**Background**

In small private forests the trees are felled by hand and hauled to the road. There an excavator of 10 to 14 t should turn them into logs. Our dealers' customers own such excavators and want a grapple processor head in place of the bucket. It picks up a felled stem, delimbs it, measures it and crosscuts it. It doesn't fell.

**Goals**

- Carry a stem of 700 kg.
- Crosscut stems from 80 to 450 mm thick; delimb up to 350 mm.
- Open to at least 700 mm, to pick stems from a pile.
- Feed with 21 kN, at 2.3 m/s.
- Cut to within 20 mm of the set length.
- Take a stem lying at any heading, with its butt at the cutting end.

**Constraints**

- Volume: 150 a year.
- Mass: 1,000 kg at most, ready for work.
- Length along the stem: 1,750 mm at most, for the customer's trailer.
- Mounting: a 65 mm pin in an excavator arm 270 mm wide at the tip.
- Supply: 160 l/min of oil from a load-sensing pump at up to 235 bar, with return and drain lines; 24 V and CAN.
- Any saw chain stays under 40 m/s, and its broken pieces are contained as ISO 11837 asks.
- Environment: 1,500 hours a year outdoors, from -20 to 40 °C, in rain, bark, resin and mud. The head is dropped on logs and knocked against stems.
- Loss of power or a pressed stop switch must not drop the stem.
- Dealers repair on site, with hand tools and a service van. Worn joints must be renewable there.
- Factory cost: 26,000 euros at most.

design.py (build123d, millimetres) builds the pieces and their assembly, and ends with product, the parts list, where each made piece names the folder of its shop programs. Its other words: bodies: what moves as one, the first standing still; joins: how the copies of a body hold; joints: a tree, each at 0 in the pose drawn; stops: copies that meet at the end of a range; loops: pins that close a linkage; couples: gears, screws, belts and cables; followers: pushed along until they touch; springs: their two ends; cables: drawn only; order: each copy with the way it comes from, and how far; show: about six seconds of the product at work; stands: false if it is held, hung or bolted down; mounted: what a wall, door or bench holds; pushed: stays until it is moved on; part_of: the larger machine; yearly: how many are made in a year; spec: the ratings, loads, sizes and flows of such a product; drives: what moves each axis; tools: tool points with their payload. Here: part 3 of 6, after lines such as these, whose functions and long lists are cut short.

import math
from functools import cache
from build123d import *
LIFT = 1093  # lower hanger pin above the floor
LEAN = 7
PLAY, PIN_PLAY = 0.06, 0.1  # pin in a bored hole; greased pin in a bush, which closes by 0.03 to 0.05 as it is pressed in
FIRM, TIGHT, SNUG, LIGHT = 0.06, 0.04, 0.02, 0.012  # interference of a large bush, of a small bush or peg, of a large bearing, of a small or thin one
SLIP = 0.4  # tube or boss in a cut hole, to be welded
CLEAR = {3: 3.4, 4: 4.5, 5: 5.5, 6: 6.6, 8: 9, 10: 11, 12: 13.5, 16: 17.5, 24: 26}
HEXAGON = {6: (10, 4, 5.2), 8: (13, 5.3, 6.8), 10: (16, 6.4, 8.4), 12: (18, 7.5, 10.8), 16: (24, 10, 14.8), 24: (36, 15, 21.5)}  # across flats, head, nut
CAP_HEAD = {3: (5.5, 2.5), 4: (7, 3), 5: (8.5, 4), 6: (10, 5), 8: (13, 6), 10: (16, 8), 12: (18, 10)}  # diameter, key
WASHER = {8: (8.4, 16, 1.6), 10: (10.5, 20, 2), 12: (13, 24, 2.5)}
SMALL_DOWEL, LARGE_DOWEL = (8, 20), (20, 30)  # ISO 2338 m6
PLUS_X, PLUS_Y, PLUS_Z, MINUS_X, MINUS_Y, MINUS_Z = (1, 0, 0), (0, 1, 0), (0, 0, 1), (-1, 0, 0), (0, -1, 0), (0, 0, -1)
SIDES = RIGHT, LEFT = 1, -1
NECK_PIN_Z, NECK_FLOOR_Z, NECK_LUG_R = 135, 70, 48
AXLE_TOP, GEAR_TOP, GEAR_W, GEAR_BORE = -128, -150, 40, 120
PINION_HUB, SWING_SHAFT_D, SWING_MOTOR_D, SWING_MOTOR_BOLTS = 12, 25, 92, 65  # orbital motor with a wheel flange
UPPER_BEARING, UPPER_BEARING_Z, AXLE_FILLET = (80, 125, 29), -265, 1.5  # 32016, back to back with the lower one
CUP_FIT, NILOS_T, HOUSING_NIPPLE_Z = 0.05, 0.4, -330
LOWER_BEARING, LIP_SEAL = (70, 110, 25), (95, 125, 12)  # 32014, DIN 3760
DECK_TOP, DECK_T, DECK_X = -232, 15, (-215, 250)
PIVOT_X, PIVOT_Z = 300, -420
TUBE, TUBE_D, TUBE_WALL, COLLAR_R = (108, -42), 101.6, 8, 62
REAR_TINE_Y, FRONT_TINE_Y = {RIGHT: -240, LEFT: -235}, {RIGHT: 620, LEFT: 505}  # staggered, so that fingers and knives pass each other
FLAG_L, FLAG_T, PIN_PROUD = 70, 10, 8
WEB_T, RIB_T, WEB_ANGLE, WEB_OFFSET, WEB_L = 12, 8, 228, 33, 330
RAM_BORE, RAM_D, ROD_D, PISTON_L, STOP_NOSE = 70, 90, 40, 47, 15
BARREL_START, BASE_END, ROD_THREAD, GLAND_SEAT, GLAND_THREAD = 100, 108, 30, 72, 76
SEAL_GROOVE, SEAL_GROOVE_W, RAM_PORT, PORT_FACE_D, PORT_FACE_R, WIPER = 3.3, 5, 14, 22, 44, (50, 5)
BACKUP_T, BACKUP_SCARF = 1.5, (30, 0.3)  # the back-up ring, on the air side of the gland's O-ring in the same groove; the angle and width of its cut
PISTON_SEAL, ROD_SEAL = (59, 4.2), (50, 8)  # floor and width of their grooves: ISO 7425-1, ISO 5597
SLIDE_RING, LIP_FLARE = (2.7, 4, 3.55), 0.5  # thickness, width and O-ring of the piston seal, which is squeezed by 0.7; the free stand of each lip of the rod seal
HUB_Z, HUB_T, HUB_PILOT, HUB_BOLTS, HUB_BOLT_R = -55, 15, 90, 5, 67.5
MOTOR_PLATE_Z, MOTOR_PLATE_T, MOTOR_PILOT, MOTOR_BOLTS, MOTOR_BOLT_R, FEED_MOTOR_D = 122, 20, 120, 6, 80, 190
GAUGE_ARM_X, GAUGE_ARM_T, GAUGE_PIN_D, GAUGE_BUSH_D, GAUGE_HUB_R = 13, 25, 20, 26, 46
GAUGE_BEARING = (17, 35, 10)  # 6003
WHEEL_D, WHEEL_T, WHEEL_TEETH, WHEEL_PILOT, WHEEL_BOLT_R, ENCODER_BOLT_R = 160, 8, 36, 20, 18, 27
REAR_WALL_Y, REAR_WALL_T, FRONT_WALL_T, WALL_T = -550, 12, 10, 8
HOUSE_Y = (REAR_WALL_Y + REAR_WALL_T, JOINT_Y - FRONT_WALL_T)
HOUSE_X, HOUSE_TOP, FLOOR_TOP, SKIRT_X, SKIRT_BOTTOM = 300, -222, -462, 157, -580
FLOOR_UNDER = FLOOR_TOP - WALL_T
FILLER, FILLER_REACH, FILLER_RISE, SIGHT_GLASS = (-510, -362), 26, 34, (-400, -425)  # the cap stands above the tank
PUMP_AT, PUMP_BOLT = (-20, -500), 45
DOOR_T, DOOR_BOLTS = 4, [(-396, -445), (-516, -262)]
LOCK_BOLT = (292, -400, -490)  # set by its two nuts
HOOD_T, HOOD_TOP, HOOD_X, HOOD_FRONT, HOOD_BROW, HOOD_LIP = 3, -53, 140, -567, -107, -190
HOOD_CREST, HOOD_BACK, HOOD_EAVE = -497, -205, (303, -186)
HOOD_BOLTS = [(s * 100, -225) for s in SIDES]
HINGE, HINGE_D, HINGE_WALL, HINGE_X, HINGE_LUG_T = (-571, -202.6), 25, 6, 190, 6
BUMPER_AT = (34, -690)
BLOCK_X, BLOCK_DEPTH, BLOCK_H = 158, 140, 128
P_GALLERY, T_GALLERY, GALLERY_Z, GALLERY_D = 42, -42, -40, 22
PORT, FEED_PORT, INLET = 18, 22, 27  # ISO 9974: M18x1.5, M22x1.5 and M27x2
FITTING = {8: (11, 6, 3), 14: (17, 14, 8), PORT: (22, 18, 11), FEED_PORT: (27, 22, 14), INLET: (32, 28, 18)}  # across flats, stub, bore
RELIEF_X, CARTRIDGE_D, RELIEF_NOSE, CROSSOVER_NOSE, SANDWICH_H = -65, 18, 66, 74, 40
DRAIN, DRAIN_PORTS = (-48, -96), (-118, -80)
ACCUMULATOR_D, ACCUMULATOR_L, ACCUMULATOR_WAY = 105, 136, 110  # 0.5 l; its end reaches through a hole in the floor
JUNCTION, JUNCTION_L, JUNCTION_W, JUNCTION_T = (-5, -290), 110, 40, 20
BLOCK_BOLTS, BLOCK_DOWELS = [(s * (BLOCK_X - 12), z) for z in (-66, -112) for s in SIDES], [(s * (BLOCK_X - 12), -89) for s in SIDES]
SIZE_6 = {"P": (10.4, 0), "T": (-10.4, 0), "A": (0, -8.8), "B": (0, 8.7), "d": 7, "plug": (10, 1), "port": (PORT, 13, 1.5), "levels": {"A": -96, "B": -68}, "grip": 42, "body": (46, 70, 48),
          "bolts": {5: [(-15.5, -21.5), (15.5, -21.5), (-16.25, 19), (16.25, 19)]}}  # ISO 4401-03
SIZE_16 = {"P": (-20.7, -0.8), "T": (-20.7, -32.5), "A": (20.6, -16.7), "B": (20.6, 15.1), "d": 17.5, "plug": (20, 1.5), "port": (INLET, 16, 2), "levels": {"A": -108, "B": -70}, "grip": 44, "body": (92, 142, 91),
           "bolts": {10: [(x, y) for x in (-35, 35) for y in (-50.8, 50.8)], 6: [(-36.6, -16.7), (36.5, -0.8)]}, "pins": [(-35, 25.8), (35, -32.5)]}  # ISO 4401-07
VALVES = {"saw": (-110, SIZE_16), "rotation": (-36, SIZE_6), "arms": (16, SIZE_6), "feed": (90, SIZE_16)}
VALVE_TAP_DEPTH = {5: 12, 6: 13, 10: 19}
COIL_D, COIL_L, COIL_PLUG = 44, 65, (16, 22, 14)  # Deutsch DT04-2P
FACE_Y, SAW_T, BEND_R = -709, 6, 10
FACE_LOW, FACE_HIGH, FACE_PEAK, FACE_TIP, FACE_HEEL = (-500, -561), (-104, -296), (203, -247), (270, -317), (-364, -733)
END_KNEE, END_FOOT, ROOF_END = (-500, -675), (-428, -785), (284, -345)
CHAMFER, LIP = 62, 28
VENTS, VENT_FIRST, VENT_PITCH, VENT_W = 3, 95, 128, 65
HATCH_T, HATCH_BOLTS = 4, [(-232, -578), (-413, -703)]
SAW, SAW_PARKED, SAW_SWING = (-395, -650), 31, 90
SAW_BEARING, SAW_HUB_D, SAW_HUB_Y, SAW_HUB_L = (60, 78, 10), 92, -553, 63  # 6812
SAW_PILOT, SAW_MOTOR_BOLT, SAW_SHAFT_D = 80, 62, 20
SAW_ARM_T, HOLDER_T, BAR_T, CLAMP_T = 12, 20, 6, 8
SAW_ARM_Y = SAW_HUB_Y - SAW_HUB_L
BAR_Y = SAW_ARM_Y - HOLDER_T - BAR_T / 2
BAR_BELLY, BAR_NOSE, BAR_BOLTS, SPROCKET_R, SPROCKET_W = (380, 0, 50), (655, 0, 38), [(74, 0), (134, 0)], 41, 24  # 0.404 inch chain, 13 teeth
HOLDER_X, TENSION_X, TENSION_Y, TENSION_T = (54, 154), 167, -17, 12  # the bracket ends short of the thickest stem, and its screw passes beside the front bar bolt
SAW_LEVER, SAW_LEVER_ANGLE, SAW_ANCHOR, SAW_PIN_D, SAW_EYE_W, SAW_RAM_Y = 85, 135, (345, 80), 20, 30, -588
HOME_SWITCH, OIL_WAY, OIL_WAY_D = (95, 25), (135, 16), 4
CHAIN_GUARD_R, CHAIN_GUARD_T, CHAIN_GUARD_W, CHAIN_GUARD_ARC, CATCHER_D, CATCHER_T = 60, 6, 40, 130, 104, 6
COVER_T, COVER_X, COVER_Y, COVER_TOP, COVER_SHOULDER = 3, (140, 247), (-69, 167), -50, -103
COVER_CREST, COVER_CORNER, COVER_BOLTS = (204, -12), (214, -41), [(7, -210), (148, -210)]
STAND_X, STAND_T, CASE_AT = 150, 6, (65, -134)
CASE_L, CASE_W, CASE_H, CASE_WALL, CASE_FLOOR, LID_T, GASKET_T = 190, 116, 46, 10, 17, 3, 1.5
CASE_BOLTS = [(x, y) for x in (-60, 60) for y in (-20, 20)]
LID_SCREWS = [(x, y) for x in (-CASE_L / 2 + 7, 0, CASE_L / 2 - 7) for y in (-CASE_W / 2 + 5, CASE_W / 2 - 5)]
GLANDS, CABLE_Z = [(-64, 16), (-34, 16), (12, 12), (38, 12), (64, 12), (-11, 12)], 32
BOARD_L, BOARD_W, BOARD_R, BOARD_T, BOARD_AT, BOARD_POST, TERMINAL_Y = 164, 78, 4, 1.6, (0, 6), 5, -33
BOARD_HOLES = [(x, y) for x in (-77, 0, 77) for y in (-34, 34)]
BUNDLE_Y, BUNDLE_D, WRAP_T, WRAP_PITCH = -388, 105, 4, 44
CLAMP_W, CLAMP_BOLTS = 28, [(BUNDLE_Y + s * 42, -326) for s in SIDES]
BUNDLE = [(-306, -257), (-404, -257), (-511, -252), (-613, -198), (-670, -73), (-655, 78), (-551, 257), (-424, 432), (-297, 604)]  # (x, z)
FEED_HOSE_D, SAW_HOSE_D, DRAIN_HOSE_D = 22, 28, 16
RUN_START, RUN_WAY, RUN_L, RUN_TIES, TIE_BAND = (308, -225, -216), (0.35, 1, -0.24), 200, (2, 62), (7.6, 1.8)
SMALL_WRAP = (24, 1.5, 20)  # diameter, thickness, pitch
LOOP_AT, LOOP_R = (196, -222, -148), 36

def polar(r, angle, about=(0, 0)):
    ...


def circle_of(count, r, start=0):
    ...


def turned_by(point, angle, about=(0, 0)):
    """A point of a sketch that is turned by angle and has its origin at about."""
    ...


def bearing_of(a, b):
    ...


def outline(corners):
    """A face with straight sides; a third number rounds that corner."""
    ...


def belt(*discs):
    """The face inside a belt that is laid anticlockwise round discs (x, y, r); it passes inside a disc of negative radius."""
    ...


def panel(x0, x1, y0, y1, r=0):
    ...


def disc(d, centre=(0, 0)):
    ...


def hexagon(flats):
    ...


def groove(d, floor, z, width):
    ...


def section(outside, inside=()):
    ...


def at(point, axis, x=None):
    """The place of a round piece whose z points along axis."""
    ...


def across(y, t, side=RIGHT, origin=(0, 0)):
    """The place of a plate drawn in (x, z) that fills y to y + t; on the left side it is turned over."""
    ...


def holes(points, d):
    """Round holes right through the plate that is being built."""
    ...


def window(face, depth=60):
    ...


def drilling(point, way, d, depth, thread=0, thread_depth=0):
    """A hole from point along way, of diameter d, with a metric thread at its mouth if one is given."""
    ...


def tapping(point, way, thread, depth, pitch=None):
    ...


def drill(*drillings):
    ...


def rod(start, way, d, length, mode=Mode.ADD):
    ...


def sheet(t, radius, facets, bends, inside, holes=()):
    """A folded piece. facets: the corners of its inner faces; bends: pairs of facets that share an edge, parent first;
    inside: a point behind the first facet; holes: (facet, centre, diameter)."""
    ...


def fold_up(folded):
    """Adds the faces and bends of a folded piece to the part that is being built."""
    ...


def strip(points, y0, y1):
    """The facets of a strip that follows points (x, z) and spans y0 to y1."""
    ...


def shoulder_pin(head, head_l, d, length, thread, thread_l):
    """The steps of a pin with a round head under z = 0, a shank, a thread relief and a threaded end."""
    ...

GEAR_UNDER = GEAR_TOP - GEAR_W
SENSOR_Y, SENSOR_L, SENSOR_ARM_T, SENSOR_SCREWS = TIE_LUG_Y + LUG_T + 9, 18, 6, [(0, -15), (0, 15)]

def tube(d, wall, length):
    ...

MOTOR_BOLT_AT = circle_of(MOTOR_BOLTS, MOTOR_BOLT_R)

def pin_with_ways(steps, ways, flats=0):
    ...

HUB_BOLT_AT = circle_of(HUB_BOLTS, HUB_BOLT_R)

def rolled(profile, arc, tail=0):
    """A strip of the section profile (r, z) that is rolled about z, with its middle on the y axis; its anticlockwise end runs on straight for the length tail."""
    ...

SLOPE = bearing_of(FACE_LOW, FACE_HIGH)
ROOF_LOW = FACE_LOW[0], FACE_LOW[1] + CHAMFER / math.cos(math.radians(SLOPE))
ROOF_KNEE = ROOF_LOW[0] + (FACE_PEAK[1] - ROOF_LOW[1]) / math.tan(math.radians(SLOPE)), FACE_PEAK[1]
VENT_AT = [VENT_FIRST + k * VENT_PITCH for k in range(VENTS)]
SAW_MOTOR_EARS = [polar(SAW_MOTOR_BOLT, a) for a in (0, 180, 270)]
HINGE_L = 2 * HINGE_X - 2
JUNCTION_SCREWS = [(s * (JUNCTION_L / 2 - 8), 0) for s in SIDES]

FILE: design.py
def make_side_door():
    with BuildPart() as door:
        extrude(outline([(-479, -196, 10), (-535, -250, 10), (-535, -404, 30), (-495, -465, 10), (-318, -465, 10), (-330, -305, 20), (-383, -259, 20), (-408, -196, 10)]), amount=DOOR_T)
        holes(DOOR_BOLTS, CLEAR[10])
    return door.part


def make_lock_lug():
    top = FLOOR_UNDER - LOCK_BOLT[2]
    with BuildPart() as lug:
        extrude(outline([(-28, top), (-19, -20, 16), (21, -20, 16), (18, top)]), amount=REAR_WALL_T)
        holes([(0, 0)], CLEAR[10])
    return lug.part


def on_chamfer(s, rise):
    """A point of the facet between the saw housing's face and roof, s along the face's upper edge."""
    x, z = turned_by((s, rise), SLOPE, FACE_LOW)
    return x, FACE_Y + rise, z


def saw_face():
    flat = lambda p: (p[0], FACE_Y, p[1])
    length, start = math.dist(FACE_LOW, FACE_HIGH), CHAMFER * math.tan(math.radians(SLOPE))
    relief = [turned_by((length + s, rise), SLOPE, FACE_LOW) for s, rise in ((0, -14), (22, -14))]
    face = [FACE_LOW, END_KNEE, (-452, -729), FACE_HEEL, FACE_TIP, (FACE_PEAK[0], FACE_PEAK[1] + 4), (-52, FACE_PEAK[1] + 4), *reversed(relief), FACE_HIGH]
    vents = [on_chamfer(s + along_s, rise) for s in VENT_AT for along_s, rise in ((0, CHAMFER), (0, 27), (VENT_W, 27), (VENT_W, CHAMFER))]
    chamfer = [flat(FACE_LOW), on_chamfer(start, CHAMFER), *vents, on_chamfer(length - 10, CHAMFER), flat(FACE_HIGH)]
    low = bearing_of(FACE_HEEL, FACE_TIP)
    lip = [(x, FACE_Y + LIP, z) for x, z in (turned_by((s, -LIP / 2), low, p) for p, s in ((FACE_TIP, -12), (FACE_HEEL, 12)))]
    return sheet(SAW_T, 14, [[flat(p) for p in face], chamfer, [flat(FACE_HEEL), flat(FACE_TIP), *lip]], [(0, 1), (0, 2)], (0, 0, 0), [(0, flat(p), 12.5) for p in HATCH_BOLTS])


HATCH_OPENING = [(-408, -632, 12), (-408, -672, 12), (-365, -690, 12), (-268, -612, 12), (-285, -592, 12)]


def make_saw_face():
    with BuildPart() as face:
        fold_up(saw_face())
        window(Plane.XZ.offset(-FACE_Y) * outline(HATCH_OPENING), SAW_T + 1)
    return face.part


def saw_roof():
    spot = lambda s, y: (on_chamfer(s, CHAMFER)[0], y, on_chamfer(s, CHAMFER)[2])
    edge, back = FACE_Y + CHAMFER, REAR_WALL_Y
    vents = [spot(s + along_s, y) for s in VENT_AT for along_s, y in ((0, edge), (0, edge + 45), (VENT_W, edge + 45), (VENT_W, edge))]
    at_y = lambda p, y: (p[0], y, p[1])
    slope = [at_y(ROOF_LOW, edge), *vents, at_y(ROOF_KNEE, edge), at_y(ROOF_KNEE, back), at_y(ROOF_LOW, back)]
    top = [at_y(ROOF_KNEE, edge), (ROOF_KNEE[0] + 45, edge, ROOF_KNEE[1]), (-52, FACE_Y, ROOF_KNEE[1]), at_y(FACE_PEAK, FACE_Y), at_y(FACE_PEAK, back), at_y(ROOF_KNEE, back)]
    share = (FACE_TIP[1] - FACE_PEAK[1]) / (ROOF_END[1] - FACE_PEAK[1])
    tip = FACE_PEAK[0] + share * (ROOF_END[0] - FACE_PEAK[0]), FACE_TIP[1]
    end = [at_y(FACE_PEAK, FACE_Y), at_y(tip, FACE_Y), at_y(ROOF_END, back), at_y(FACE_PEAK, back)]
    return sheet(SAW_T, 14, [top, slope, end], [(0, 1), (0, 2)], (0, 0, SAW[1]), [(0, (*BUMPER_AT, FACE_PEAK[1]), 8)])


def make_saw_roof():
    with BuildPart() as roof:
        fold_up(saw_roof())
    return roof.part


def shot_guard():
    """The low end of the housing, which stops a broken chain."""
    upright, foot = strip([ROOF_LOW, END_KNEE, END_FOOT], FACE_Y, REAR_WALL_Y)
    upright[:1] = [(ROOF_LOW[0], FACE_Y + CHAMFER, ROOF_LOW[1]), (FACE_LOW[0], FACE_Y, FACE_LOW[1])]
    foot[1:2] = [(END_KNEE[0] + (END_FOOT[0] - END_KNEE[0]) / 2, FACE_Y, (END_KNEE[1] + END_FOOT[1]) / 2), (END_FOOT[0], FACE_Y + 50, END_FOOT[1])]
    return sheet(SAW_T, 14, [upright, foot], [(0, 1)], (0, 0, SAW[1]))


def make_shot_guard():
    with BuildPart() as guard:
        fold_up(shot_guard())
    return guard.part


def motor_guard():
    corners = [(-475, -650), (-475, -742), (-290, -742), (-235, -665)]
    return sheet(SAW_T, 14, strip(corners, HOUSE_Y[0], -385), [(0, 1), (1, 2)], (SAW[0], 0, SAW[1]))


def make_saw_motor_guard():
    with BuildPart() as guard:
        fold_up(motor_guard())
    return guard.part


def make_saw_hatch():
    with BuildPart() as hatch:
        extrude(outline([(-430, -720, 12), (-356, -716, 20), (-204, -590, 14), (-238, -550, 14), (-424, -622, 20)]), amount=HATCH_T)
        holes(HATCH_BOLTS, CLEAR[10])
    return hatch.part


def make_hinge_lug():
    wall, foot = REAR_WALL_Y - HINGE[0], FACE_PEAK[1] + SAW_T + 1 - HINGE[1]
    with BuildPart() as lug:
        extrude(belt((0, 0, 12), (-10, foot, 0), (wall, foot, 0), (wall, -10, 0)), amount=HINGE_LUG_T)
        holes([(0, 0)], 12.5)
    return lug.part


def make_hinge_tube():
    return tube(HINGE_D, HINGE_WALL, HINGE_L)


def on_eave(side, x, y):
    """A point of the hood's side slope."""
    return side * x, y, HOOD_TOP + (x - HOOD_X) * (HOOD_EAVE[1] - HOOD_TOP) / (HOOD_EAVE[0] - HOOD_X)


def hood_corner_points(side):
    """The corner facet: brow, crest, eave, its foot, and the notch for the hinge nut."""
    brow, crest, eave = Vector(side * 128, HOOD_FRONT, HOOD_BROW), Vector(side * HOOD_X, HOOD_CREST, HOOD_TOP), Vector(on_eave(side, HOOD_EAVE[0], -470))
    normal = (crest - brow).cross(eave - brow)
    solve = lambda y, z: Vector(brow.X - (normal.Y * (y - brow.Y) + normal.Z * (z - brow.Z)) / normal.X, y, z)
    return brow, crest, eave, solve(-520, HOUSE_TOP + 4), solve(-552, HOUSE_TOP + 4), solve(-552, HOOD_LIP + 4), solve(HOOD_FRONT, HOOD_LIP + 4), solve(HOOD_FRONT, HOOD_LIP)


def hood():
    right, left = hood_corner_points(RIGHT), hood_corner_points(LEFT)
    top = [right[1], (HOOD_X, HOOD_BACK, HOOD_TOP), (-HOOD_X, HOOD_BACK, HOOD_TOP), left[1]]
    slopes = [[c[1], c[2], *(on_eave(s, x, y) for x, y in ((296, -352), (236, -345), (224, -282), (178, HOOD_BACK), (HOOD_X, HOOD_BACK)))] for s, c in zip(SIDES, (right, left))]
    facets = [top, [right[1], left[1], left[0], right[0]], [right[0], left[0], left[-1], right[-1]], *slopes]
    return sheet(HOOD_T, 6, facets, [(0, 1), (1, 2), (0, 3), (0, 4)], (0, HOOD_BACK, HOUSE_TOP), [(0, (x, y, HOOD_TOP), CLEAR[8]) for x, y in HOOD_BOLTS])


def make_hood():
    with BuildPart() as lid:
        fold_up(hood())
    return lid.part


def hood_corner_plane(side):
    brow, crest, eave, *_ = hood_corner_points(side)
    plane = Plane(origin=brow, x_dir=crest - brow, z_dir=(crest - brow).cross(eave - brow))
    return plane if plane.z_dir.Z > 0 else plane.offset(-HOOD_T)


def make_hood_corner():
    plane = hood_corner_plane(LEFT)
    with BuildPart() as corner:
        extrude(outline([tuple(plane.to_local_coords(p))[:2] for p in hood_corner_points(LEFT)[:-1]]), amount=HOOD_T)
    return corner.part

# ---------------------------------------------------------------- saw

SAW_LEVER_AT = polar(SAW_LEVER, SAW_LEVER_ANGLE)
SAW_RAM_L = math.dist(SAW_LEVER_AT, SAW_ANCHOR)
SAW_STROKE = SAW_RAM_L - math.dist(polar(SAW_LEVER, SAW_LEVER_ANGLE - SAW_SWING), SAW_ANCHOR)
SAW_SEAT = SAW_BEARING[1] - LIGHT
SAW_HUB = ([(SAW_HUB_D, 0, 1), (SAW_HUB_D, SAW_HUB_L, 1)],
           [(SAW_SEAT, 0, 0.5), (SAW_SEAT, SAW_BEARING[2]), (73, SAW_BEARING[2]), (73, SAW_HUB_L - SAW_BEARING[2]), (SAW_SEAT, SAW_HUB_L - SAW_BEARING[2]), (SAW_SEAT, SAW_HUB_L, 0.5)])
SAW_SPACER_L = SAW_HUB_L - 2 * SAW_BEARING[2]
SAW_SPACER = [(66, 0, 0.5), (66, SAW_SPACER_L, 0.5)], [(SAW_BEARING[0] + 0.2, 0, 0.5), (SAW_BEARING[0] + 0.2, SAW_SPACER_L, 0.5)]
SAW_STUD = [(32, -SAW_ARM_T - 6, 1), (32, -SAW_ARM_T), (SAW_PIN_D - PLAY, -SAW_ARM_T), (SAW_PIN_D - PLAY, SAW_EYE_W + 2, 1)]
SAW_STUD_TAP = tapping((0, 0, SAW_EYE_W + 2), MINUS_Z, 8, 19)
ANCHOR_BOSS_L = REAR_WALL_Y - SAW_RAM_Y - SAW_EYE_W / 2 - 0.5
ANCHOR_BOSS = [(40, 0), (40, ANCHOR_BOSS_L, 1.5)], [(SAW_PIN_D + 0.2, 0), (SAW_PIN_D + 0.2, ANCHOR_BOSS_L, 0.5)]
ANCHOR_PIN_L = REAR_WALL_T + ANCHOR_BOSS_L + SAW_EYE_W + 1
ANCHOR_PIN, ANCHOR_PIN_FLATS = shoulder_pin(30, 6, SAW_PIN_D, ANCHOR_PIN_L, 16, 28), 24
HOLDER_WAYS = [tapping((HOLDER_X[1], TENSION_Y, HOLDER_T / 2), MINUS_X, 8, 22), drilling((OIL_WAY[0], 30, HOLDER_T / 2), MINUS_Y, 7, 16, 8, 11), drilling((*OIL_WAY, HOLDER_T), MINUS_Z, OIL_WAY_D, HOLDER_T / 2)]


def make_saw_hub():
    with BuildPart() as hub:
        revolve(section(*SAW_HUB), Axis.Z)
    return hub.part


def make_saw_spacer():
    with BuildPart() as spacer:
        revolve(section(*SAW_SPACER), Axis.Z)
    return spacer.part


def make_saw_arm():
    end, hub = TENSION_X + TENSION_T + 6, (0, 0, CHAIN_GUARD_R + CHAIN_GUARD_T + 6)
    with BuildPart() as arm:
        extrude(belt(hub, (95, -75, -40), (end - 10, -25, 10), (end - 10, 25, 10), (95, 75, -40), hub, (*SAW_LEVER_AT, 20)), amount=SAW_ARM_T)
        holes([(0, 0)], SAW_HUB_D + SLIP)
        holes([SAW_LEVER_AT], SAW_PIN_D)
        for x, y in BAR_BOLTS:
            window(belt((x - 8, y, CLEAR[12] / 2), (x + 8, y, CLEAR[12] / 2)))
    return arm.part


def make_chain_guard():
    """It stands close behind the sprocket, swings with the bar, and stops the whip of a broken chain."""
    return rolled(panel(CHAIN_GUARD_R, CHAIN_GUARD_R + CHAIN_GUARD_T, 0, CHAIN_GUARD_W), CHAIN_GUARD_ARC)


def make_chain_catcher():
    """It holds the sprocket on the shaft, and keeps a thrown chain behind the guard."""
    with BuildPart() as catcher:
        extrude(disc(CATCHER_D), amount=CATCHER_T)
        holes([(0, 0)], CLEAR[8])
    return catcher.part


def make_tension_lug():
    with BuildPart() as lug:
        extrude(panel(-15, 15, -HOLDER_T / 2, HOLDER_T / 2 - 2), amount=TENSION_T)
        holes([(0, 0)], CLEAR[8])
    return lug.part


def make_bar_holder():
    with BuildPart() as holder:
        extrude(panel(*HOLDER_X, -30, 30, 8), amount=HOLDER_T)
        holes(BAR_BOLTS, CLEAR[12])
        drill(*HOLDER_WAYS)
    return holder.part


def make_bar_clamp():
    with BuildPart() as clamp:
        extrude(belt(*((x, y, 28) for x, y in BAR_BOLTS)), amount=CLAMP_T)
        holes(BAR_BOLTS, CLEAR[12])
    return clamp.part


def make_saw_stud():
    return pin_with_ways(SAW_STUD, [SAW_STUD_TAP])


def make_anchor_boss():
    with BuildPart() as boss:
        revolve(section(*ANCHOR_BOSS), Axis.Z)
    return boss.part


def make_anchor_pin():
    return pin_with_ways(ANCHOR_PIN, [], ANCHOR_PIN_FLATS)


# ---------------------------------------------------------------- manifold

# Each cartridge opens between its side and its nose: the main one from the pressure to the tank gallery, the other both ways between the feed lines.
RELIEF_AT, CROSSOVER_AT = (RELIEF_X, BLOCK_DEPTH / 2, GALLERY_Z), (VALVES["feed"][0] + SIZE_16["B"][0], -BLOCK_DEPTH / 2, SIZE_16["levels"]["B"])
CARTRIDGE_SEATS = [(RELIEF_AT, MINUS_Y, RELIEF_NOSE + 4), (CROSSOVER_AT, PLUS_Y, CROSSOVER_NOSE + 6)]
BLOCK_DOWEL_HOLES = [drilling((x, BLOCK_DEPTH / 2, z), MINUS_Y, SMALL_DOWEL[0], 14) for x, z in BLOCK_DOWELS]


def manifold_drillings():
    """Pressure, tank and drain galleries, and for each valve its four ways. The origin is the middle of the valve face."""
    half, ways, plugs = BLOCK_DEPTH / 2, [], {10: [], 20: []}
    ways += [drilling(RELIEF_AT, MINUS_Y, INLET - 2, half - P_GALLERY + GALLERY_D / 2 + 2, INLET, 15), drilling(RELIEF_AT, MINUS_Y, CARTRIDGE_D - 1, half - T_GALLERY)]
    ways += [drilling(CROSSOVER_AT, PLUS_Y, INLET - 2, round(half + SIZE_16["A"][1] + 4), INLET, 15), drilling(CROSSOVER_AT, PLUS_Y, CARTRIDGE_D - 1, round(half + SIZE_16["B"][1]))]
    for y in (P_GALLERY, T_GALLERY):
        ways += [drilling((s * BLOCK_X, y, GALLERY_Z), (-s, 0, 0), GALLERY_D, BLOCK_X + 3) for s in SIDES]
        ways += [tapping((s * BLOCK_X, y, GALLERY_Z), (-s, 0, 0), INLET, 16, 2) for s in SIDES]
    ways += [hole for s in SIDES for hole in (drilling((s * BLOCK_X, *DRAIN), (-s, 0, 0), 14, BLOCK_X + 3), tapping((s * BLOCK_X, *DRAIN), (-s, 0, 0), PORT, 13, 1.5))]
    ways += [tapping((x, -half, DRAIN[1]), PLUS_Y, PORT, 13, 1.5) for x in DRAIN_PORTS]
    for name, (x, size) in VALVES.items():
        d, (plug, pitch) = size["d"], size["plug"]
        ways += [tapping((x + u, v, 0), MINUS_Z, screw, VALVE_TAP_DEPTH[screw]) for screw, places in size["bolts"].items() for u, v in places]
        ways += [drilling((x + u, v, 0), MINUS_Z, 4, 8) for u, v in size.get("pins", ())]
        for port, gallery in (("P", P_GALLERY), ("T", T_GALLERY)):
            u, v = size[port]
            ways.append(drilling((x + u, v, 0), MINUS_Z, d, 2 - GALLERY_Z))
            if abs(v - gallery) > GALLERY_D / 2:
                side = math.copysign(1, gallery)
                ways.append(drilling((x + u, side * half, GALLERY_Z), (0, -side, 0), plug - pitch, half + 1, plug, 13))
                plugs[plug].append(((x + u, side * (half - 0.5), GALLERY_Z), (0, side, 0)))
        for port, z in size["levels"].items():
            u, v = size[port]
            from_below = -z > 11 * d
            ways += [drilling((x + u, v, 0), MINUS_Z, d, 10 * d if from_below else round(d / 2) + 1 - z), drilling((x + u, half, z), MINUS_Y, d, math.floor(half - v - d / 5)), tapping((x + u, half, z), MINUS_Y, *size["port"])]
            if from_below:
                mouth = (x + u, v, -BLOCK_H)
                ways += [drilling(mouth, PLUS_Z, plug - pitch, BLOCK_H - 10 * d + 3), tapping(mouth, PLUS_Z, *(size["port"] if name == "arms" else (plug, 13, pitch)))]
                plugs[plug] += [((x + u, v, 0.5 - BLOCK_H), MINUS_Z)] * (name != "arms")  # the accumulator shuts that of the arms
    ways += [tapping((x, half, z), MINUS_Y, 10, 18) for x, z in BLOCK_BOLTS]
    return ways, plugs


def make_manifold():
    with BuildPart() as block:
        extrude(panel(-BLOCK_X, BLOCK_X, -BLOCK_DEPTH / 2, BLOCK_DEPTH / 2), amount=-BLOCK_H)
        drill(*manifold_drillings()[0], *BLOCK_DOWEL_HOLES)
        for mouth, way, depth in CARTRIDGE_SEATS:
            rod(mouth, way, CARTRIDGE_D, depth, Mode.SUBTRACT)
    return block.part


# ---------------------------------------------------------------- control box and its cover

BOARD_POSTS = [(BOARD_AT[0] + x, BOARD_AT[1] + y) for x, y in BOARD_HOLES]
LID_TAPS = [tapping((x, y, CASE_H), MINUS_Z, 4, 10) for x, y in LID_SCREWS]
POST_TAPS = [tapping((x, y, CASE_FLOOR), MINUS_Z, 3, 6) for x, y in BOARD_POSTS]
CASE_TAPS = [tapping((x, y, 0), PLUS_Z, 6, 11.5) for x, y in CASE_BOLTS]
GLAND_TAPS = [drilling((x, -CASE_W / 2, CABLE_Z), PLUS_Y, d - 1.5, CASE_WALL + 4, d, CASE_WALL + 3) for x, d in GLANDS]


def case_faces():
    """The outside of the control box, and its room."""
    x, y = CASE_L / 2, CASE_W / 2
    return panel(-x, x, -y, y, 8), panel(CASE_WALL - x, x - CASE_WALL, CASE_WALL - y, y - CASE_WALL, 7)


def make_control_box():
    outside, room = case_faces()
    with BuildPart() as case:
        extrude(outside, amount=CASE_H)
        extrude(Pos(0, 0, CASE_FLOOR) * room, amount=CASE_H, mode=Mode.SUBTRACT)
        drill(*LID_TAPS, *POST_TAPS, *CASE_TAPS, *GLAND_TAPS)
    return case.part


def make_control_box_lid():
    with BuildPart() as lid:
        extrude(case_faces()[0], amount=LID_T)
        holes(LID_SCREWS, CLEAR[4])
    return lid.part


def make_lid_gasket():
    outside, room = case_faces()
    with BuildPart() as gasket:
        extrude(outside, amount=GASKET_T)
        window(room)
        holes(LID_SCREWS, CLEAR[4])
    return gasket.part


def make_control_board():
    with BuildPart() as board:
        extrude(panel(-BOARD_L / 2, BOARD_L / 2, -BOARD_W / 2, BOARD_W / 2, BOARD_R), amount=BOARD_T)
        holes(BOARD_HOLES, 3.2)
    return board.part


def cover_points():
    (x0, x1), (y0, y1), foot = COVER_X, COVER_Y, DECK_TOP + 1
    crest, side, front = (*COVER_CREST, COVER_TOP), (x1, COVER_CORNER[1], COVER_SHOULDER), (COVER_CORNER[0], y0, COVER_SHOULDER)
    return x0, x1, y0, y1, foot, crest, side, front, (COVER_CREST[0] - 20, CASE_AT[0], CASE_AT[1])


def cover_top():
    x0, x1, y0, y1, foot, crest, side, front, inside = cover_points()
    top = [(x0, crest[1], COVER_TOP), crest, (crest[0], y1, COVER_TOP), (x0, y1, COVER_TOP)]
    chamfer = [crest, side, (x1, y1, COVER_SHOULDER), (crest[0], y1, COVER_TOP)]
    wall = [side, (x1, side[1], foot), (x1, y1, foot), (x1, y1, COVER_SHOULDER)]
    return sheet(COVER_T, 6, [wall, chamfer, top], [(0, 1), (1, 2)], inside, [(0, (x1, y, z), CLEAR[8]) for y, z in COVER_BOLTS])


def cover_front():
    x0, x1, y0, y1, foot, crest, side, front, inside = cover_points()
    chamfer = [(x0, crest[1], COVER_TOP), crest, front, (x0, y0, COVER_SHOULDER)]
    wall = [(x0, y0, COVER_SHOULDER), front, (front[0], y0, foot), (x0, y0, foot)]
    return sheet(COVER_T, 6, [wall, chamfer], [(0, 1)], inside)


def cover_corner():
    x0, x1, y0, y1, foot, crest, side, front, inside = cover_points()
    return sheet(COVER_T, 6, [[front, side, (*side[:2], foot), (*front[:2], foot)], [front, side, crest]], [(0, 1)], inside)


def cover_back():
    x0, x1, y0, y1, foot, crest, side, front, inside = cover_points()
    left = [(x0, y0, foot), (x0, y0, COVER_SHOULDER), (x0, crest[1], COVER_TOP), (x0, y1, COVER_TOP), (x0, y1, foot + 4)]
    left[0] = (x0, y0, foot + 4)
    back = [(x0, y1, foot + 4), (x0, y1, COVER_TOP), (crest[0], y1, COVER_TOP), (x1, y1, COVER_SHOULDER), (x1, y1, foot + 4)]
    return sheet(COVER_T, 6, [left, back], [(0, 1)], inside)


def make_box_cover():
    with BuildPart() as cover:
        fold_up(cover_top())
    return cover.part


def make_box_cover_front():
    with BuildPart() as cover:
        fold_up(cover_front())
    return cover.part


def make_box_cover_corner():
    with BuildPart() as cover:
        fold_up(cover_corner())
    return cover.part


def make_box_cover_back():
    with BuildPart() as cover:
        fold_up(cover_back())
    return cover.part


# ---------------------------------------------------------------- bought parts

def hexagon_body(flats, z, height):
    """Adds a hexagon with chamfered corners."""
    across_corners = flats / math.cos(math.radians(30))
    edge = (across_corners - flats) / 2.5
    cone = section([(flats, z), (across_corners + 0.2, z + edge), (across_corners + 0.2, z + height - edge), (flats, z + height)])
    add(Solid.extrude(Pos(0, 0, z) * hexagon(flats), (0, 0, height)) & Solid.revolve(cone, 360, Axis.Z))


@cache
def make_bolt(d, length):
    with BuildPart() as bolt:
        hexagon_body(HEXAGON[d][0], 0, HEXAGON[d][1])
        revolve(section([(d, -length, 0.6), (d, 0)]), Axis.Z)
    return bolt.part


@cache
def make_cap_screw(d, length):
    head, key = CAP_HEAD[d]
    with BuildPart() as screw:
        revolve(section([(d, -length, 0.4), (d, 0), (head, 0), (head, d, d / 10)]), Axis.Z)
        extrude(Pos(0, 0, d) * hexagon(key), amount=-0.55 * d, mode=Mode.SUBTRACT)
    return screw.part


@cache
def make_plug_screw(d, length):
    with BuildPart() as screw:
        revolve(section([(d, -length, 0.6), (d, 0)]), Axis.Z)
        extrude(hexagon(d / 2), amount=-0.39 * d, mode=Mode.SUBTRACT)
    return screw.part


@cache
def make_nut(d, lock=True, height=None):
    flats, _, full = HEXAGON[d]
    with BuildPart() as nut:
        hexagon_body(flats, 0, height or full)
        if lock:
            revolve(section([(0.94 * flats, full), (0.8 * flats, full + 0.3 * d)]), Axis.Z)
        holes([(0, 0)], d)
    return nut.part


def make_weld_nut():
    with BuildPart() as nut:
        hexagon_body(17, 0, 8)
        holes([(0, 0)], 10)
    return nut.part


@cache
def make_washer(d):
    bore, outside, t = WASHER[d]
    return tube(outside, (outside - bore) / 2, t)


def make_stud(d, length, start=0):
    with BuildPart() as stud:
        revolve(section([(d, start, 0.6), (d, start + length, 0.6)]), Axis.Z)
    return stud.part


def make_dowel(d, length):
    with BuildPart() as dowel:
        revolve(section([(d + LIGHT, 0, 0.8), (d + LIGHT, length, 0.8)]), Axis.Z)
    return dowel.part


def make_bearing_ring(size, outer):
    bore, d, width = size
    wall, corner = 0.16 * (d - bore), AXLE_FILLET if size in (UPPER_BEARING, LOWER_BEARING) else 0.3
    inside, outside = (bore + 2 * wall + 0.1, d) if outer else (bore, bore + 2 * wall)
    with BuildPart() as ring:
        revolve(section([(outside, 0), (outside, width)], [(inside, 0), (inside, width)] if outer else [(inside, 0, corner), (inside, width, corner)]), Axis.Z)
    return ring.part


def make_lip_seal():
    bore, d, width = LIP_SEAL
    with BuildPart() as seal:
        revolve(section([(d, 0), (d, width, 1)], [(d - 6, 0), (d - 6, width - 3), (bore + 5, width - 3), (bore + 5, 3), (bore, 3), (bore, width)]), Axis.Z)
    return seal.part


def make_wheel_bearing_spacer():
    return tube(22, 2.4, GAUGE_ARM_T - 2 * GAUGE_BEARING[2])


def make_rod_wiper():
    d, width = WIPER
    return tube(d, (d - ROD_D + PLAY) / 2, width)


def make_piston_seal():
    thick, width, cord = SLIDE_RING
    with BuildPart() as seal:
        with BuildSketch(Plane.XZ):
            with Locations(((RAM_BORE - thick) / 2, 0)):
                RectangleRounded(thick, width, 0.4)
            with Locations((RAM_BORE / 2 - thick - cord / 2 + 0.05, 0)):
                Circle(cord / 2)
        revolve(axis=Axis.Z)
    return seal.part


def make_rod_seal():
    """A U-cup at its free size, open towards the oil: its lips flare and press on rod and groove."""
    (floor, width), bore, flare = ROD_SEAL, ROD_D - PLAY, 2 * LIP_FLARE
    low, high = 0.5 - width / 2, width / 2
    with BuildPart() as seal:
        revolve(Plane.XZ * outline([(d / 2, z) for d, z in ((bore - flare, low), (bore + 2, low), ((bore + floor) / 2, 0), (floor - 2, low), (floor + flare, low), (floor, 0), (floor, high), (bore, high), (bore, 0))]), Axis.Z)
    return seal.part


def make_guide_band(inside, outside, width):
    with BuildPart() as band:
        revolve(section([(outside, 0.1 - width / 2), (outside, width / 2 - 0.1)], [(inside, 0.1 - width / 2), (inside, width / 2 - 0.1)]), Axis.Z, 357)
    return band.part


def make_bearing_shield():
    """It is clamped to the inner ring, and its lip runs on the outer ring's face."""
    bore, lip = LOWER_BEARING[0] + 0.1, LOWER_BEARING[1] - 6
    with BuildPart() as shield:
        revolve(Plane.XZ * outline([(d / 2, z) for d, z in ((bore, 0), (83, 0), (92, 1.2), (lip - 2, 1.2), (lip - 2, 0.1), (lip, 0.1), (lip, 1.2 + NILOS_T), (92, 1.2 + NILOS_T), (83, NILOS_T), (bore, NILOS_T))]), Axis.Z)
    return shield.part


def make_ring_nut(d, outside, width):
    # the slots of DIN 981; its locking insert is not drawn
    with BuildPart() as nut:
        revolve(section([(d + 7, 0), (outside, 3), (outside, width)], [(d, 0), (d, width)]), Axis.Z)
        with PolarLocations(outside / 2, 4):
            Box(7, 8, 3 * width, mode=Mode.SUBTRACT)
    return nut.part


def make_o_ring(bore, cord):
    with BuildPart() as ring:
        Torus((bore + cord) / 2, cord / 2)
    return ring.part


def make_backup_ring():
    """It is opened at its scarf cut to go over the gland; the oil presses the cut shut."""
    with BuildPart() as ring:
        add(tube(GLAND_SEAT, SEAL_GROOVE, BACKUP_T))
        with Locations(Pos(GLAND_SEAT / 2, 0, BACKUP_T / 2) * Rot(BACKUP_SCARF[0], 0, 0)):
            Box(4 * SEAL_GROOVE, 4 * SEAL_GROOVE, BACKUP_SCARF[1], mode=Mode.SUBTRACT)
    return ring.part


def make_key(width, height, length):
    """DIN 6885 A, standing along z with its floor at x = 0."""
    with BuildPart() as key:
        extrude(Plane.YZ * belt((0, width / 2, width / 2), (0, length - width / 2, width / 2)), amount=height)
    return key.part


def make_grease_nipple():
    with BuildPart() as nipple:
        hexagon_body(9, 0, 4)
        revolve(section([(8, -6, 0.5), (8, 0), (5, 0), (5, 8), (6.5, 9.5), (6.5, 11), (4, 13)]), Axis.Z)
    return nipple.part


def make_adaptor(thread, outlets=(), reach=30):
    """A hose adaptor with its thread under z = 0: straight, or with outlets to the sides at the height reach."""
    flats, stub, bore = FITTING[thread]
    with BuildPart() as adaptor:
        hexagon_body(flats, 0, 9)
        rod((0, 0, -9), PLUS_Z, thread, 9)
        rod((0, 0, 9), PLUS_Z, stub, reach - 9 + (stub / 2 + 1) * bool(outlets))
        for k, way in enumerate(outlets):
            rod((0, 0, reach), way, stub - 1 - k, stub + 4)
        for k, way in enumerate(outlets):
            rod((0, 0, reach), way, bore - 0.5 - k / 2, stub + 4, Mode.SUBTRACT)
        rod((0, 0, -9), PLUS_Z, bore, reach + 9 + bore / 2 * bool(outlets), Mode.SUBTRACT)
    return adaptor.part


def make_filler_elbow():
    """Its socket looks along y."""
    with BuildPart() as elbow:
        hexagon_body(32, 0, 7)
        rod((0, 0, -8), PLUS_Z, INLET, FILLER_REACH + 8)
        rod((0, -16, FILLER_REACH), PLUS_Y, 36, FILLER_RISE + 16)
        rod((0, 0, -8), PLUS_Z, 21, FILLER_REACH + 8, Mode.SUBTRACT)
        rod((0, -12, FILLER_REACH), PLUS_Y, INLET, FILLER_RISE + 12, Mode.SUBTRACT)
    return elbow.part


def make_port_plug(height, nose=0):
    """What is screwed into an M27x2 port and shuts it: a plug, a filler cap, a sight glass or a cartridge valve."""
    with BuildPart() as plug:
        hexagon_body(32, 0, 10)
        rod((0, 0, 0), MINUS_Z, INLET, 12)
        if nose:
            rod((0, 0, 0), MINUS_Z, CARTRIDGE_D - 0.04, nose)
        if height > 10:
            rod((0, 0, 10), PLUS_Z, 24, height - 10)
    return plug.part


SWING_FLANGE_T, SWING_PORTS = 14, [(0, -36, -112), (0, -36, -144)]
SWING_KEY_Z, SWING_SHAFT_END = GEAR_UNDER - DECK_TOP - 2, GEAR_TOP - DECK_TOP - 1


def make_rotator_motor():
    """Its flange stands on z = 0, and its body hangs through the deck."""
    with BuildPart() as motor:
        extrude(belt((0, 0, 50), (0, SWING_MOTOR_BOLTS + 5, 12), (0, 0, 50), (0, -SWING_MOTOR_BOLTS - 5, 12)), amount=SWING_FLANGE_T)
        revolve(section([(84, -165, 3), (84, -148), (90, -148), (90, -110), (SWING_MOTOR_D, -110), (SWING_MOTOR_D, 0), (60, 0), (60, SWING_FLANGE_T + 6, 2)]), Axis.Z)
        holes([(0, s * SWING_MOTOR_BOLTS) for s in SIDES], CLEAR[12])
        rod((0, 0, -40), PLUS_Z, 32.2, 80, Mode.SUBTRACT)
        extrude(Pos(0, 0, -170) * panel(-50, 50, -50, SWING_PORTS[0][1]), amount=75, mode=Mode.SUBTRACT)
        for port in SWING_PORTS:
            rod(port, PLUS_Y, PORT, 14, Mode.SUBTRACT)
    return motor.part


def keyed_shaft(steps, key, key_z):
    width, height, length, floor = key
    with BuildPart() as shaft:
        revolve(section(steps), Axis.Z)
        add(Pos(floor, 0, key_z) * make_key(width, height, length), mode=Mode.SUBTRACT)
        rod((0, 0, steps[-1][1]), MINUS_Z, 8, 19, Mode.SUBTRACT)
    return shaft.part


SWING_KEY, SAW_KEY = (8, 7, 32, 8.5), (6, 6, 20, 6.5)


def make_rotator_motor_shaft():
    seat = GEAR_UNDER - PINION_HUB - DECK_TOP
    return keyed_shaft([(32, -39.9), (32, seat), (SWING_SHAFT_D - 0.02, seat), (SWING_SHAFT_D - 0.02, SWING_SHAFT_END, 1)], SWING_KEY, SWING_KEY_Z)


FEED_PORTS, FEED_PORT_Z = [(15, -34), (15, 34), (-25, 0)], MOTOR_PLATE_Z + MOTOR_PLATE_T + 12
FEED_THREADS = FEED_PORT, FEED_PORT, PORT  # two working lines and the drain


def make_feed_motor():
    with BuildPart() as motor:
        revolve(section([(150, -34, 2), (150, -10), (FEED_MOTOR_D, 10), (FEED_MOTOR_D, 70), (176, 74), (176, 92), (FEED_MOTOR_D, 96), (FEED_MOTOR_D, MOTOR_PLATE_Z, 1),
                         (MOTOR_PILOT, MOTOR_PLATE_Z), (MOTOR_PILOT, FEED_PORT_Z, 2)]), Axis.Z)
        rod((0, 0, -34), PLUS_Z, 90.2, 90, Mode.SUBTRACT)
        for x, y in MOTOR_BOLT_AT:
            rod((x, y, MOTOR_PLATE_Z), MINUS_Z, 12, 24, Mode.SUBTRACT)
        for (x, y), thread in zip(FEED_PORTS, FEED_THREADS):
            rod((x, y, FEED_PORT_Z), MINUS_Z, thread, 14, Mode.SUBTRACT)
    return motor.part


def make_feed_motor_hub():
    with BuildPart() as hub:
        revolve(section([(HUB_PILOT - PLAY, HUB_Z - HUB_T, 1), (HUB_PILOT - PLAY, HUB_Z), (168, HUB_Z, 1), (168, -34.2, 1), (90, -34.2), (90, 55.8)]), Axis.Z)
        holes(HUB_BOLT_AT, 16)
    return hub.part


SAW_NOSE = -SAW_ARM_Y + HOUSE_Y[0]  # the saw motor's z runs from its flange towards the sprocket
SPROCKET_BACK = 8  # from the chain to the hub's inner end
SPROCKET_Z = HOUSE_Y[0] - BAR_Y - SPROCKET_BACK
SAW_PORT_BLOCK = at((0, 0, -70), (0, *polar(1, -50))) * Pos(0, 0, 85)
SAW_PORTS, SAW_THREADS = [SAW_PORT_BLOCK * at((46, y, 0), PLUS_X) for y in (38, -4, -40)], (INLET, INLET, PORT)  # pressure, return, drain
SAW_PILOTS = [SAW_PORT_BLOCK * at((x, -56, 0), MINUS_Y) for x in (-25, 0, 25)]  # to both ends of the swing cylinder, and to the oil pump


def make_saw_motor():
    shoulder = HOUSE_Y[0] - SAW_HUB_Y
    left, right, low = ((*SAW_MOTOR_EARS[k], 14) for k in (1, 0, 2))
    with BuildPart() as motor:
        extrude(belt(right, (0, 0, 50), left, low), amount=-14)
        holes(SAW_MOTOR_EARS, CLEAR[12])
        revolve(section([(40, -104), (92, -86), (92, -50), (84, -44), (84, 0), (SAW_PILOT - PLAY, 0), (SAW_PILOT - PLAY, REAR_WALL_T - 1), (65, REAR_WALL_T - 1), (65, shoulder),
                         (SAW_BEARING[0], shoulder), (SAW_BEARING[0], SAW_NOSE + 13, 1)]), Axis.Z)
        rod((0, 0, 0), PLUS_Z, 28.2, SAW_NOSE + 20, Mode.SUBTRACT)
        with Locations(SAW_PORT_BLOCK):
            Cylinder(38, 85, align=(Align.CENTER, Align.CENTER, Align.MAX))
            Box(92, 112, 40)
        for port, thread in zip(SAW_PORTS, SAW_THREADS):
            with Locations(port):
                Cylinder(thread / 2, 14, align=(Align.CENTER, Align.CENTER, Align.MAX), mode=Mode.SUBTRACT)
        with Locations(*SAW_PILOTS):
            Cylinder(6, 14, align=(Align.CENTER, Align.CENTER, Align.MIN))
    return motor.part


def make_saw_motor_shaft():
    return keyed_shaft([(28, 0.1), (28, SPROCKET_Z), (SAW_SHAFT_D - 0.02, SPROCKET_Z), (SAW_SHAFT_D - 0.02, SPROCKET_Z + SPROCKET_W - 0.5, 0.5)], SAW_KEY, SPROCKET_Z + 2)


GROOVE_W, TANG = 2.2, 6


def make_saw_sprocket():
    inner, outer = -SPROCKET_BACK, SPROCKET_W - SPROCKET_BACK
    with BuildPart() as sprocket:
        revolve(section([(40, inner), (40, -4), (2 * SPROCKET_R, -4), *groove(2 * SPROCKET_R, 2 * (SPROCKET_R - TANG - 1), 0, GROOVE_W), (2 * SPROCKET_R, 4), (40, 4), (40, outer)],
                        [(SAW_SHAFT_D, inner), (SAW_SHAFT_D, outer)]), Axis.Z)
        holes(circle_of(13, SPROCKET_R - 12), 7)
        window(panel(0, 12.8, -3, 3))
    return sprocket.part


def chain_track(more):
    """The line that the chain follows round sprocket and bar, moved outward by more."""
    return belt((0, 0, SPROCKET_R + more), (*BAR_BELLY[:2], BAR_BELLY[2] + more), (*BAR_NOSE[:2], BAR_NOSE[2] + more), (*BAR_BELLY[:2], BAR_BELLY[2] + more))


def make_saw_bar():
    with BuildPart() as bar:
        extrude(chain_track(0), amount=BAR_T / 2, both=True)
        extrude(chain_track(1) - chain_track(-TANG - 1), amount=GROOVE_W / 2, both=True, mode=Mode.SUBTRACT)
        window(panel(-60, 52, -60, 60))
        holes(BAR_BOLTS, CLEAR[12])
        holes([polar(14, 60 * k, BAR_NOSE) for k in range(6)], 4)
        holes([OIL_WAY], OIL_WAY_D)  # the clamp shuts its far end
        extrude(belt((*OIL_WAY, OIL_WAY_D / 4), (OIL_WAY[0], BAR_BELLY[2], OIL_WAY_D / 4)), amount=GROOVE_W / 2, both=True, mode=Mode.SUBTRACT)  # on to the groove of the upper run
    return bar.part


def make_saw_chain():
    """Its lower run cuts, and is pulled towards the sprocket."""
    back = chain_track(8).outer_wire()
    count = round(back.length / 41)
    with BuildPart() as chain:
        extrude(chain_track(8.5) - chain_track(0.2), amount=3.5, both=True)
        extrude(chain_track(1) - chain_track(-TANG), amount=1, both=True)
        cutter = Solid.extrude(Pos(0, 0, -4) * outline([(-9, 3), (-4, 0), (-6, -5), (9, -2.5), (9, 3)]), (0, 0, 8))
        add([Plane(origin=back @ (k / count), x_dir=back % (k / count), z_dir=PLUS_Z).location * cutter for k in range(count)])
    return chain.part


SAW_BARREL, SAW_RAM_PORTS = (45, 215), (52, 200)  # from the rear eye


def cylinder_end(z):
    rod((0, -SAW_EYE_W / 2, z), PLUS_Y, 34, SAW_EYE_W)
    rod((0, -SAW_EYE_W / 2, z), PLUS_Y, SAW_PIN_D, SAW_EYE_W, Mode.SUBTRACT)


def make_saw_cylinder():
    with BuildPart() as barrel:
        revolve(section([(22, 12), (22, 22), (40, 28), (40, SAW_BARREL[1], 2)]), Axis.Z)
        for z in SAW_RAM_PORTS:
            rod((0, 0, z), MINUS_X, 14, 30)
        rod((0, 0, SAW_BARREL[0]), PLUS_Z, 32, SAW_STROKE + 25, Mode.SUBTRACT)
        rod((0, 0, SAW_BARREL[0]), PLUS_Z, 20, SAW_BARREL[1], Mode.SUBTRACT)
        cylinder_end(0)
    return barrel.part


def make_saw_cylinder_rod():
    piston = SAW_BARREL[0] + SAW_STROKE
    with BuildPart() as ram:
        revolve(section([(31.9, piston), (31.9, piston + 25), (19.9, piston + 25), (19.9, SAW_RAM_L - 12)]), Axis.Z)
        cylinder_end(SAW_RAM_L)
    return ram.part


def pilot_height(size):
    """A valve of size 16 is worked by one of size 6 on its back."""
    return size["body"][2] * (size is SIZE_16)


def coil_plug(size, side):
    """The mouth of the plug on a coil; it looks along -y."""
    _, l, h = SIZE_6["body"]
    return 0, side * (l / 2 + 24) - COIL_PLUG[1] / 2, pilot_height(size) + (h + COIL_D + COIL_PLUG[2]) / 2 + 1


def make_valve(size, coils):
    (w, l, h), (pilot_w, pilot_l, pilot_h), foot = size["body"], SIZE_6["body"], pilot_height(size)
    with BuildPart() as valve:
        extrude(panel(-w / 2, w / 2, -l / 2, l / 2, 3), amount=h)
        if foot:
            extrude(Pos(0, 0, foot) * panel(-pilot_w / 2, pilot_w / 2, -pilot_l / 2, pilot_l / 2, 3), amount=pilot_h)
            for side in SIDES:
                extrude(at((0, side * l / 2, h / 2), (0, side, 0)) * panel(-32, 32, -32, 32, 8), amount=28)  # spring cap
            for x, y in size["pins"]:
                rod((x, y, 0), MINUS_Z, 3, 4)
        for side in SIDES[:coils]:
            x, y, z = coil_plug(size, side)
            rod((0, side * pilot_l / 2, foot + pilot_h / 2 + 1), (0, side, 0), COIL_D, COIL_L - 12)
            rod((0, side * pilot_l / 2, foot + pilot_h / 2 + 1), (0, side, 0), COIL_D * 0.6, COIL_L)
            extrude(Pos(x, y, z + COIL_PLUG[2] / 2) * panel(-COIL_PLUG[0] / 2, COIL_PLUG[0] / 2, 0, COIL_PLUG[1], 3), amount=-COIL_D / 2)
        for screw, places in size["bolts"].items():
            for x, y in places:
                rod((x, y, 0), PLUS_Z, CLEAR[screw], h, Mode.SUBTRACT)
                rod((x, y, size["grip"]), PLUS_Z, CAP_HEAD[screw][0] + 2, h - size["grip"], Mode.SUBTRACT)
        for port in "PTAB":
            rod((*size[port], 0), PLUS_Z, size["d"], 12, Mode.SUBTRACT)
    return valve.part


def make_sandwich_valve():
    """It lies between the manifold and a valve of size 6, and passes the four ways on."""
    w, l, _ = SIZE_6["body"]
    with BuildPart() as valve:
        extrude(panel(-w / 2, w / 2, -l / 2 - 10, l / 2 + 10, 3), amount=SANDWICH_H)
        for side in SIDES:
            extrude(at((0, side * (l / 2 + 10), SANDWICH_H / 2), (0, side, 0)) * hexagon(24), amount=14)
        holes(SIZE_6["bolts"][5], CLEAR[5])
        holes([SIZE_6[port] for port in "PTAB"], SIZE_6["d"])
    return valve.part


def make_junction_box():
    with BuildPart() as box:
        extrude(panel(-JUNCTION_L / 2, JUNCTION_L / 2, -JUNCTION_W / 2, JUNCTION_W / 2, 5), amount=JUNCTION_T)
        holes(JUNCTION_SCREWS, CLEAR[6])
    return box.part


def make_accumulator():
    r, end = ACCUMULATOR_D / 2, ACCUMULATOR_L
    with BuildPart() as bottle:
        revolve(Plane.XZ * outline([(0, -9), (PORT / 2, -9), (PORT / 2, 0), (16, 0), (16, 16), (r, 20, 40), (r, end - 12, 40), (12, end - 8), (12, end), (0, end)]), Axis.Z)
    return bottle.part


def make_oil_pump():
    with BuildPart() as pump:
        extrude(belt((-PUMP_BOLT, 0, 12), (0, 0, 26), (PUMP_BOLT, 0, 12), (0, 0, 26)), amount=8)
        revolve(section([(50, 8), (50, 44, 2), (40, 44), (40, 84, 3)]), Axis.Z)
        holes([(s * PUMP_BOLT, 0) for s in SIDES], CLEAR[8])
    return pump.part


def make_home_switch():
    """Its nut bears at z = 0, and it looks along -z."""
    with BuildPart() as switch:
        hexagon_body(24, 0, 4)
        revolve(section([(16.5, SAW_ARM_Y + SAW_ARM_T - HOUSE_Y[0] + 3, 0.5), (16.5, -30), (18, -30), (18, 14), (12, 14), (12, 26)]), Axis.Z)
    return switch.part


def make_angle_sensor():
    with BuildPart() as sensor:
        revolve(section([(40, 0, 1), (40, SENSOR_L - 4, 1)]), Axis.Z)
        for x, y in SENSOR_SCREWS:
            rod((x, y, 0), PLUS_Z, 4, 9, Mode.SUBTRACT)
    return sensor.part


ENCODER_L, ENCODER_HUB_Z, ENCODER_SCREW_Z = 32, 16, 21

def make_encoder():
    with BuildPart() as encoder:
        revolve(section([(66, 0), (66, 4), (44, 4), (44, ENCODER_L, 2)], [(36, 0), (36, 15), (20.2, 15), (20.2, ENCODER_L - 4), (0, ENCODER_L - 4), (0, ENCODER_L)]), Axis.Z)
        holes([(s * ENCODER_BOLT_R, 0) for s in SIDES], CLEAR[4])
        rod((0, 0, ENCODER_SCREW_Z), PLUS_Y, 4, 30, Mode.SUBTRACT)  # the key's way to the set screw
    return encoder.part


def make_encoder_hub():
    with BuildPart() as hub:
        add(Pos(0, 0, ENCODER_HUB_Z) * tube(20, 6, 11))
        rod((0, 0, ENCODER_SCREW_Z), PLUS_Y, 3, 11, Mode.SUBTRACT)
    return hub.part


def make_cable_gland(d):
    flats, dome = {12: (15, 22), 16: (19, 25)}[d]
    with BuildPart() as gland:
        extrude(hexagon(flats), amount=3.5)
        revolve(section([(d, -8), (d, 5.5), (flats + 1.8, 5.5), (flats + 1.8, dome, 3)]), Axis.Z)
        holes([(0, 0)], d / 2 + 1)
    return gland.part


def make_board_post():
    """A hexagonal post with an M3 stud and an M3 hole."""
    with BuildPart() as post:
        extrude(hexagon(5.5), amount=BOARD_POST)
        rod((0, 0, 0), MINUS_Z, 3, 5)
        rod((0, 0, BOARD_POST), MINUS_Z, 3, BOARD_POST - 0.4, Mode.SUBTRACT)
    return post.part


def make_hood_bumper():
    with BuildPart() as bumper:
        revolve(Plane.XZ * outline([(0, -8), (4, -8), (4, 0), (14, 0), (12, 28, 8), (0, 28)]), Axis.Z)
    return bumper.part


def bundle_path():
    points = [Vector(x, BUNDLE_Y, z) for x, z in BUNDLE]
    return Edge.make_spline(points, [Vector(MINUS_X), (points[-1] - points[-2]).normalized()])


def make_hose_clamp():
    # a band round z, on a foot; the band's screw is not drawn
    feet = [(y - BUNDLE_Y, z - BUNDLE[0][1]) for y, z in CLAMP_BOLTS]
    with BuildPart() as clamp:
        extrude(belt((0, 0, BUNDLE_D / 2 + 3), (*feet[1], 11), (*feet[0], 11)), amount=-4)
        extrude(disc(BUNDLE_D + 6), amount=-CLAMP_W - 4)
        holes([(0, 0)], BUNDLE_D)
        holes(feet, CLEAR[8])
    return clamp.part


def spiral_wrap(path, normal, d, t, pitch):
    """A flat band that is wound round a path in a plane with the given normal; its turns lie closer towards the start."""
    turns = int(path.length / pitch) - 1

    def point(turn, radius, part):
        u = (turn + part * (0.96 - 0.12 * turn / turns)) / (turns + 1)
        side = Vector(normal) * math.cos(2 * math.pi * turn) + (path % u).cross(Vector(normal)) * math.sin(2 * math.pi * turn)
        return path @ u + side * radius

    corners = [(d / 2, 0), (d / 2, 1), (d / 2 - t, 1), (d / 2 - t, 0)]
    faces = [Face(Wire.make_polygon([point(turn, *c) for c in corners])) for turn in (0, turns)]
    for first in range(2 * turns):
        spots = [first / 2 + k / 12 for k in range(7)]
        rails = [Edge.make_spline([point(s, *c) for s in spots], [(point(s + 1e-3, *c) - point(s, *c)) * 1e3 / 12 for s in (spots[0], spots[-1])], parameters=list(range(7)), scale=False) for c in corners]
        faces += [Face.make_surface_from_curves(a, b) for a, b in zip(rails, rails[1:] + rails[:1])]
    return Solid(Shell(faces)).fix()


def make_spiral_guard():
    return spiral_wrap(bundle_path(), PLUS_Y, BUNDLE_D, WRAP_T, WRAP_PITCH)


def make_drain_hose_guard():
    return spiral_wrap(Edge.make_line((0, 0, 0), (0, 0, RUN_L)), PLUS_Y, *SMALL_WRAP)


def loop_path():
    """The half circle of the valve cable in the hood's notch."""
    return Edge.make_three_point_arc(*(Vector(LOOP_AT) + Vector(0, *polar(LOOP_R, a)) for a in (100, 0, -100)))


def make_cable_loop_guard():
    return spiral_wrap(loop_path(), PLUS_X, SMALL_WRAP[0], SMALL_WRAP[1], SMALL_WRAP[2] * 0.6)


RUN_DROPS = (SMALL_WRAP[0] + FEED_HOSE_D) / 2 + 0.2, (SMALL_WRAP[0] + 3 * FEED_HOSE_D) / 2 + 0.4  # of the two working lines under the drain hose


def make_hose_tie():
    """Round the three hoses, which lie side by side along x."""
    width, t = TIE_BAND
    loop = lambda more: belt((0, 0, SMALL_WRAP[0] / 2 + more), (RUN_DROPS[1], 0, FEED_HOSE_D / 2 + more))
    with BuildPart() as tie:
        extrude(loop(t), amount=width)
        extrude(Pos(RUN_DROPS[1] + FEED_HOSE_D / 2, 0, -1) * panel(0.5, 7, -5, 5, 1), amount=width + 2)
        window(loop(0.02))
    return tie.part


def make_sensor_magnet():
    with BuildPart() as magnet:
        extrude(disc(15), amount=4)
    return magnet.part


# ---------------------------------------------------------------- where the pieces go

HANGER = Pos(0, 0, LIFT)
HEAD = HANGER * Rot(0, -LEAN, 0) * Pos(0, 0, -NECK_PIN_Z)
PIVOT = {s: (s * PIVOT_X, PIVOT_Z) for s in SIDES}


def arm_point(side, point, y):
    return side * (PIVOT_X + point[0]), y, PIVOT_Z + point[1]


def arm_plate(side, y, t):
    return HEAD * across(y, t, side, PIVOT[side])


def arm_axis(side, point, y, way=1):
    return HEAD * at(arm_point(side, point, y), (0, way, 0))


def arm_flag(side, point, y, angle):
    return arm_plate(side, y, FLAG_T) * Pos(*point) * Rot(0, 0, angle)


def web_place(side, t=0):
    """Its x runs back from the front tine, and its y down the tine."""
    down = polar(1, WEB_ANGLE)
    start = arm_point(side, polar(WEB_OFFSET + t, WEB_ANGLE + 90, TUBE), FRONT_TINE_Y[side])
    return HEAD * Plane(origin=start, x_dir=MINUS_Y, z_dir=Vector(MINUS_Y).cross(Vector(side * down[0], 0, down[1]))).location
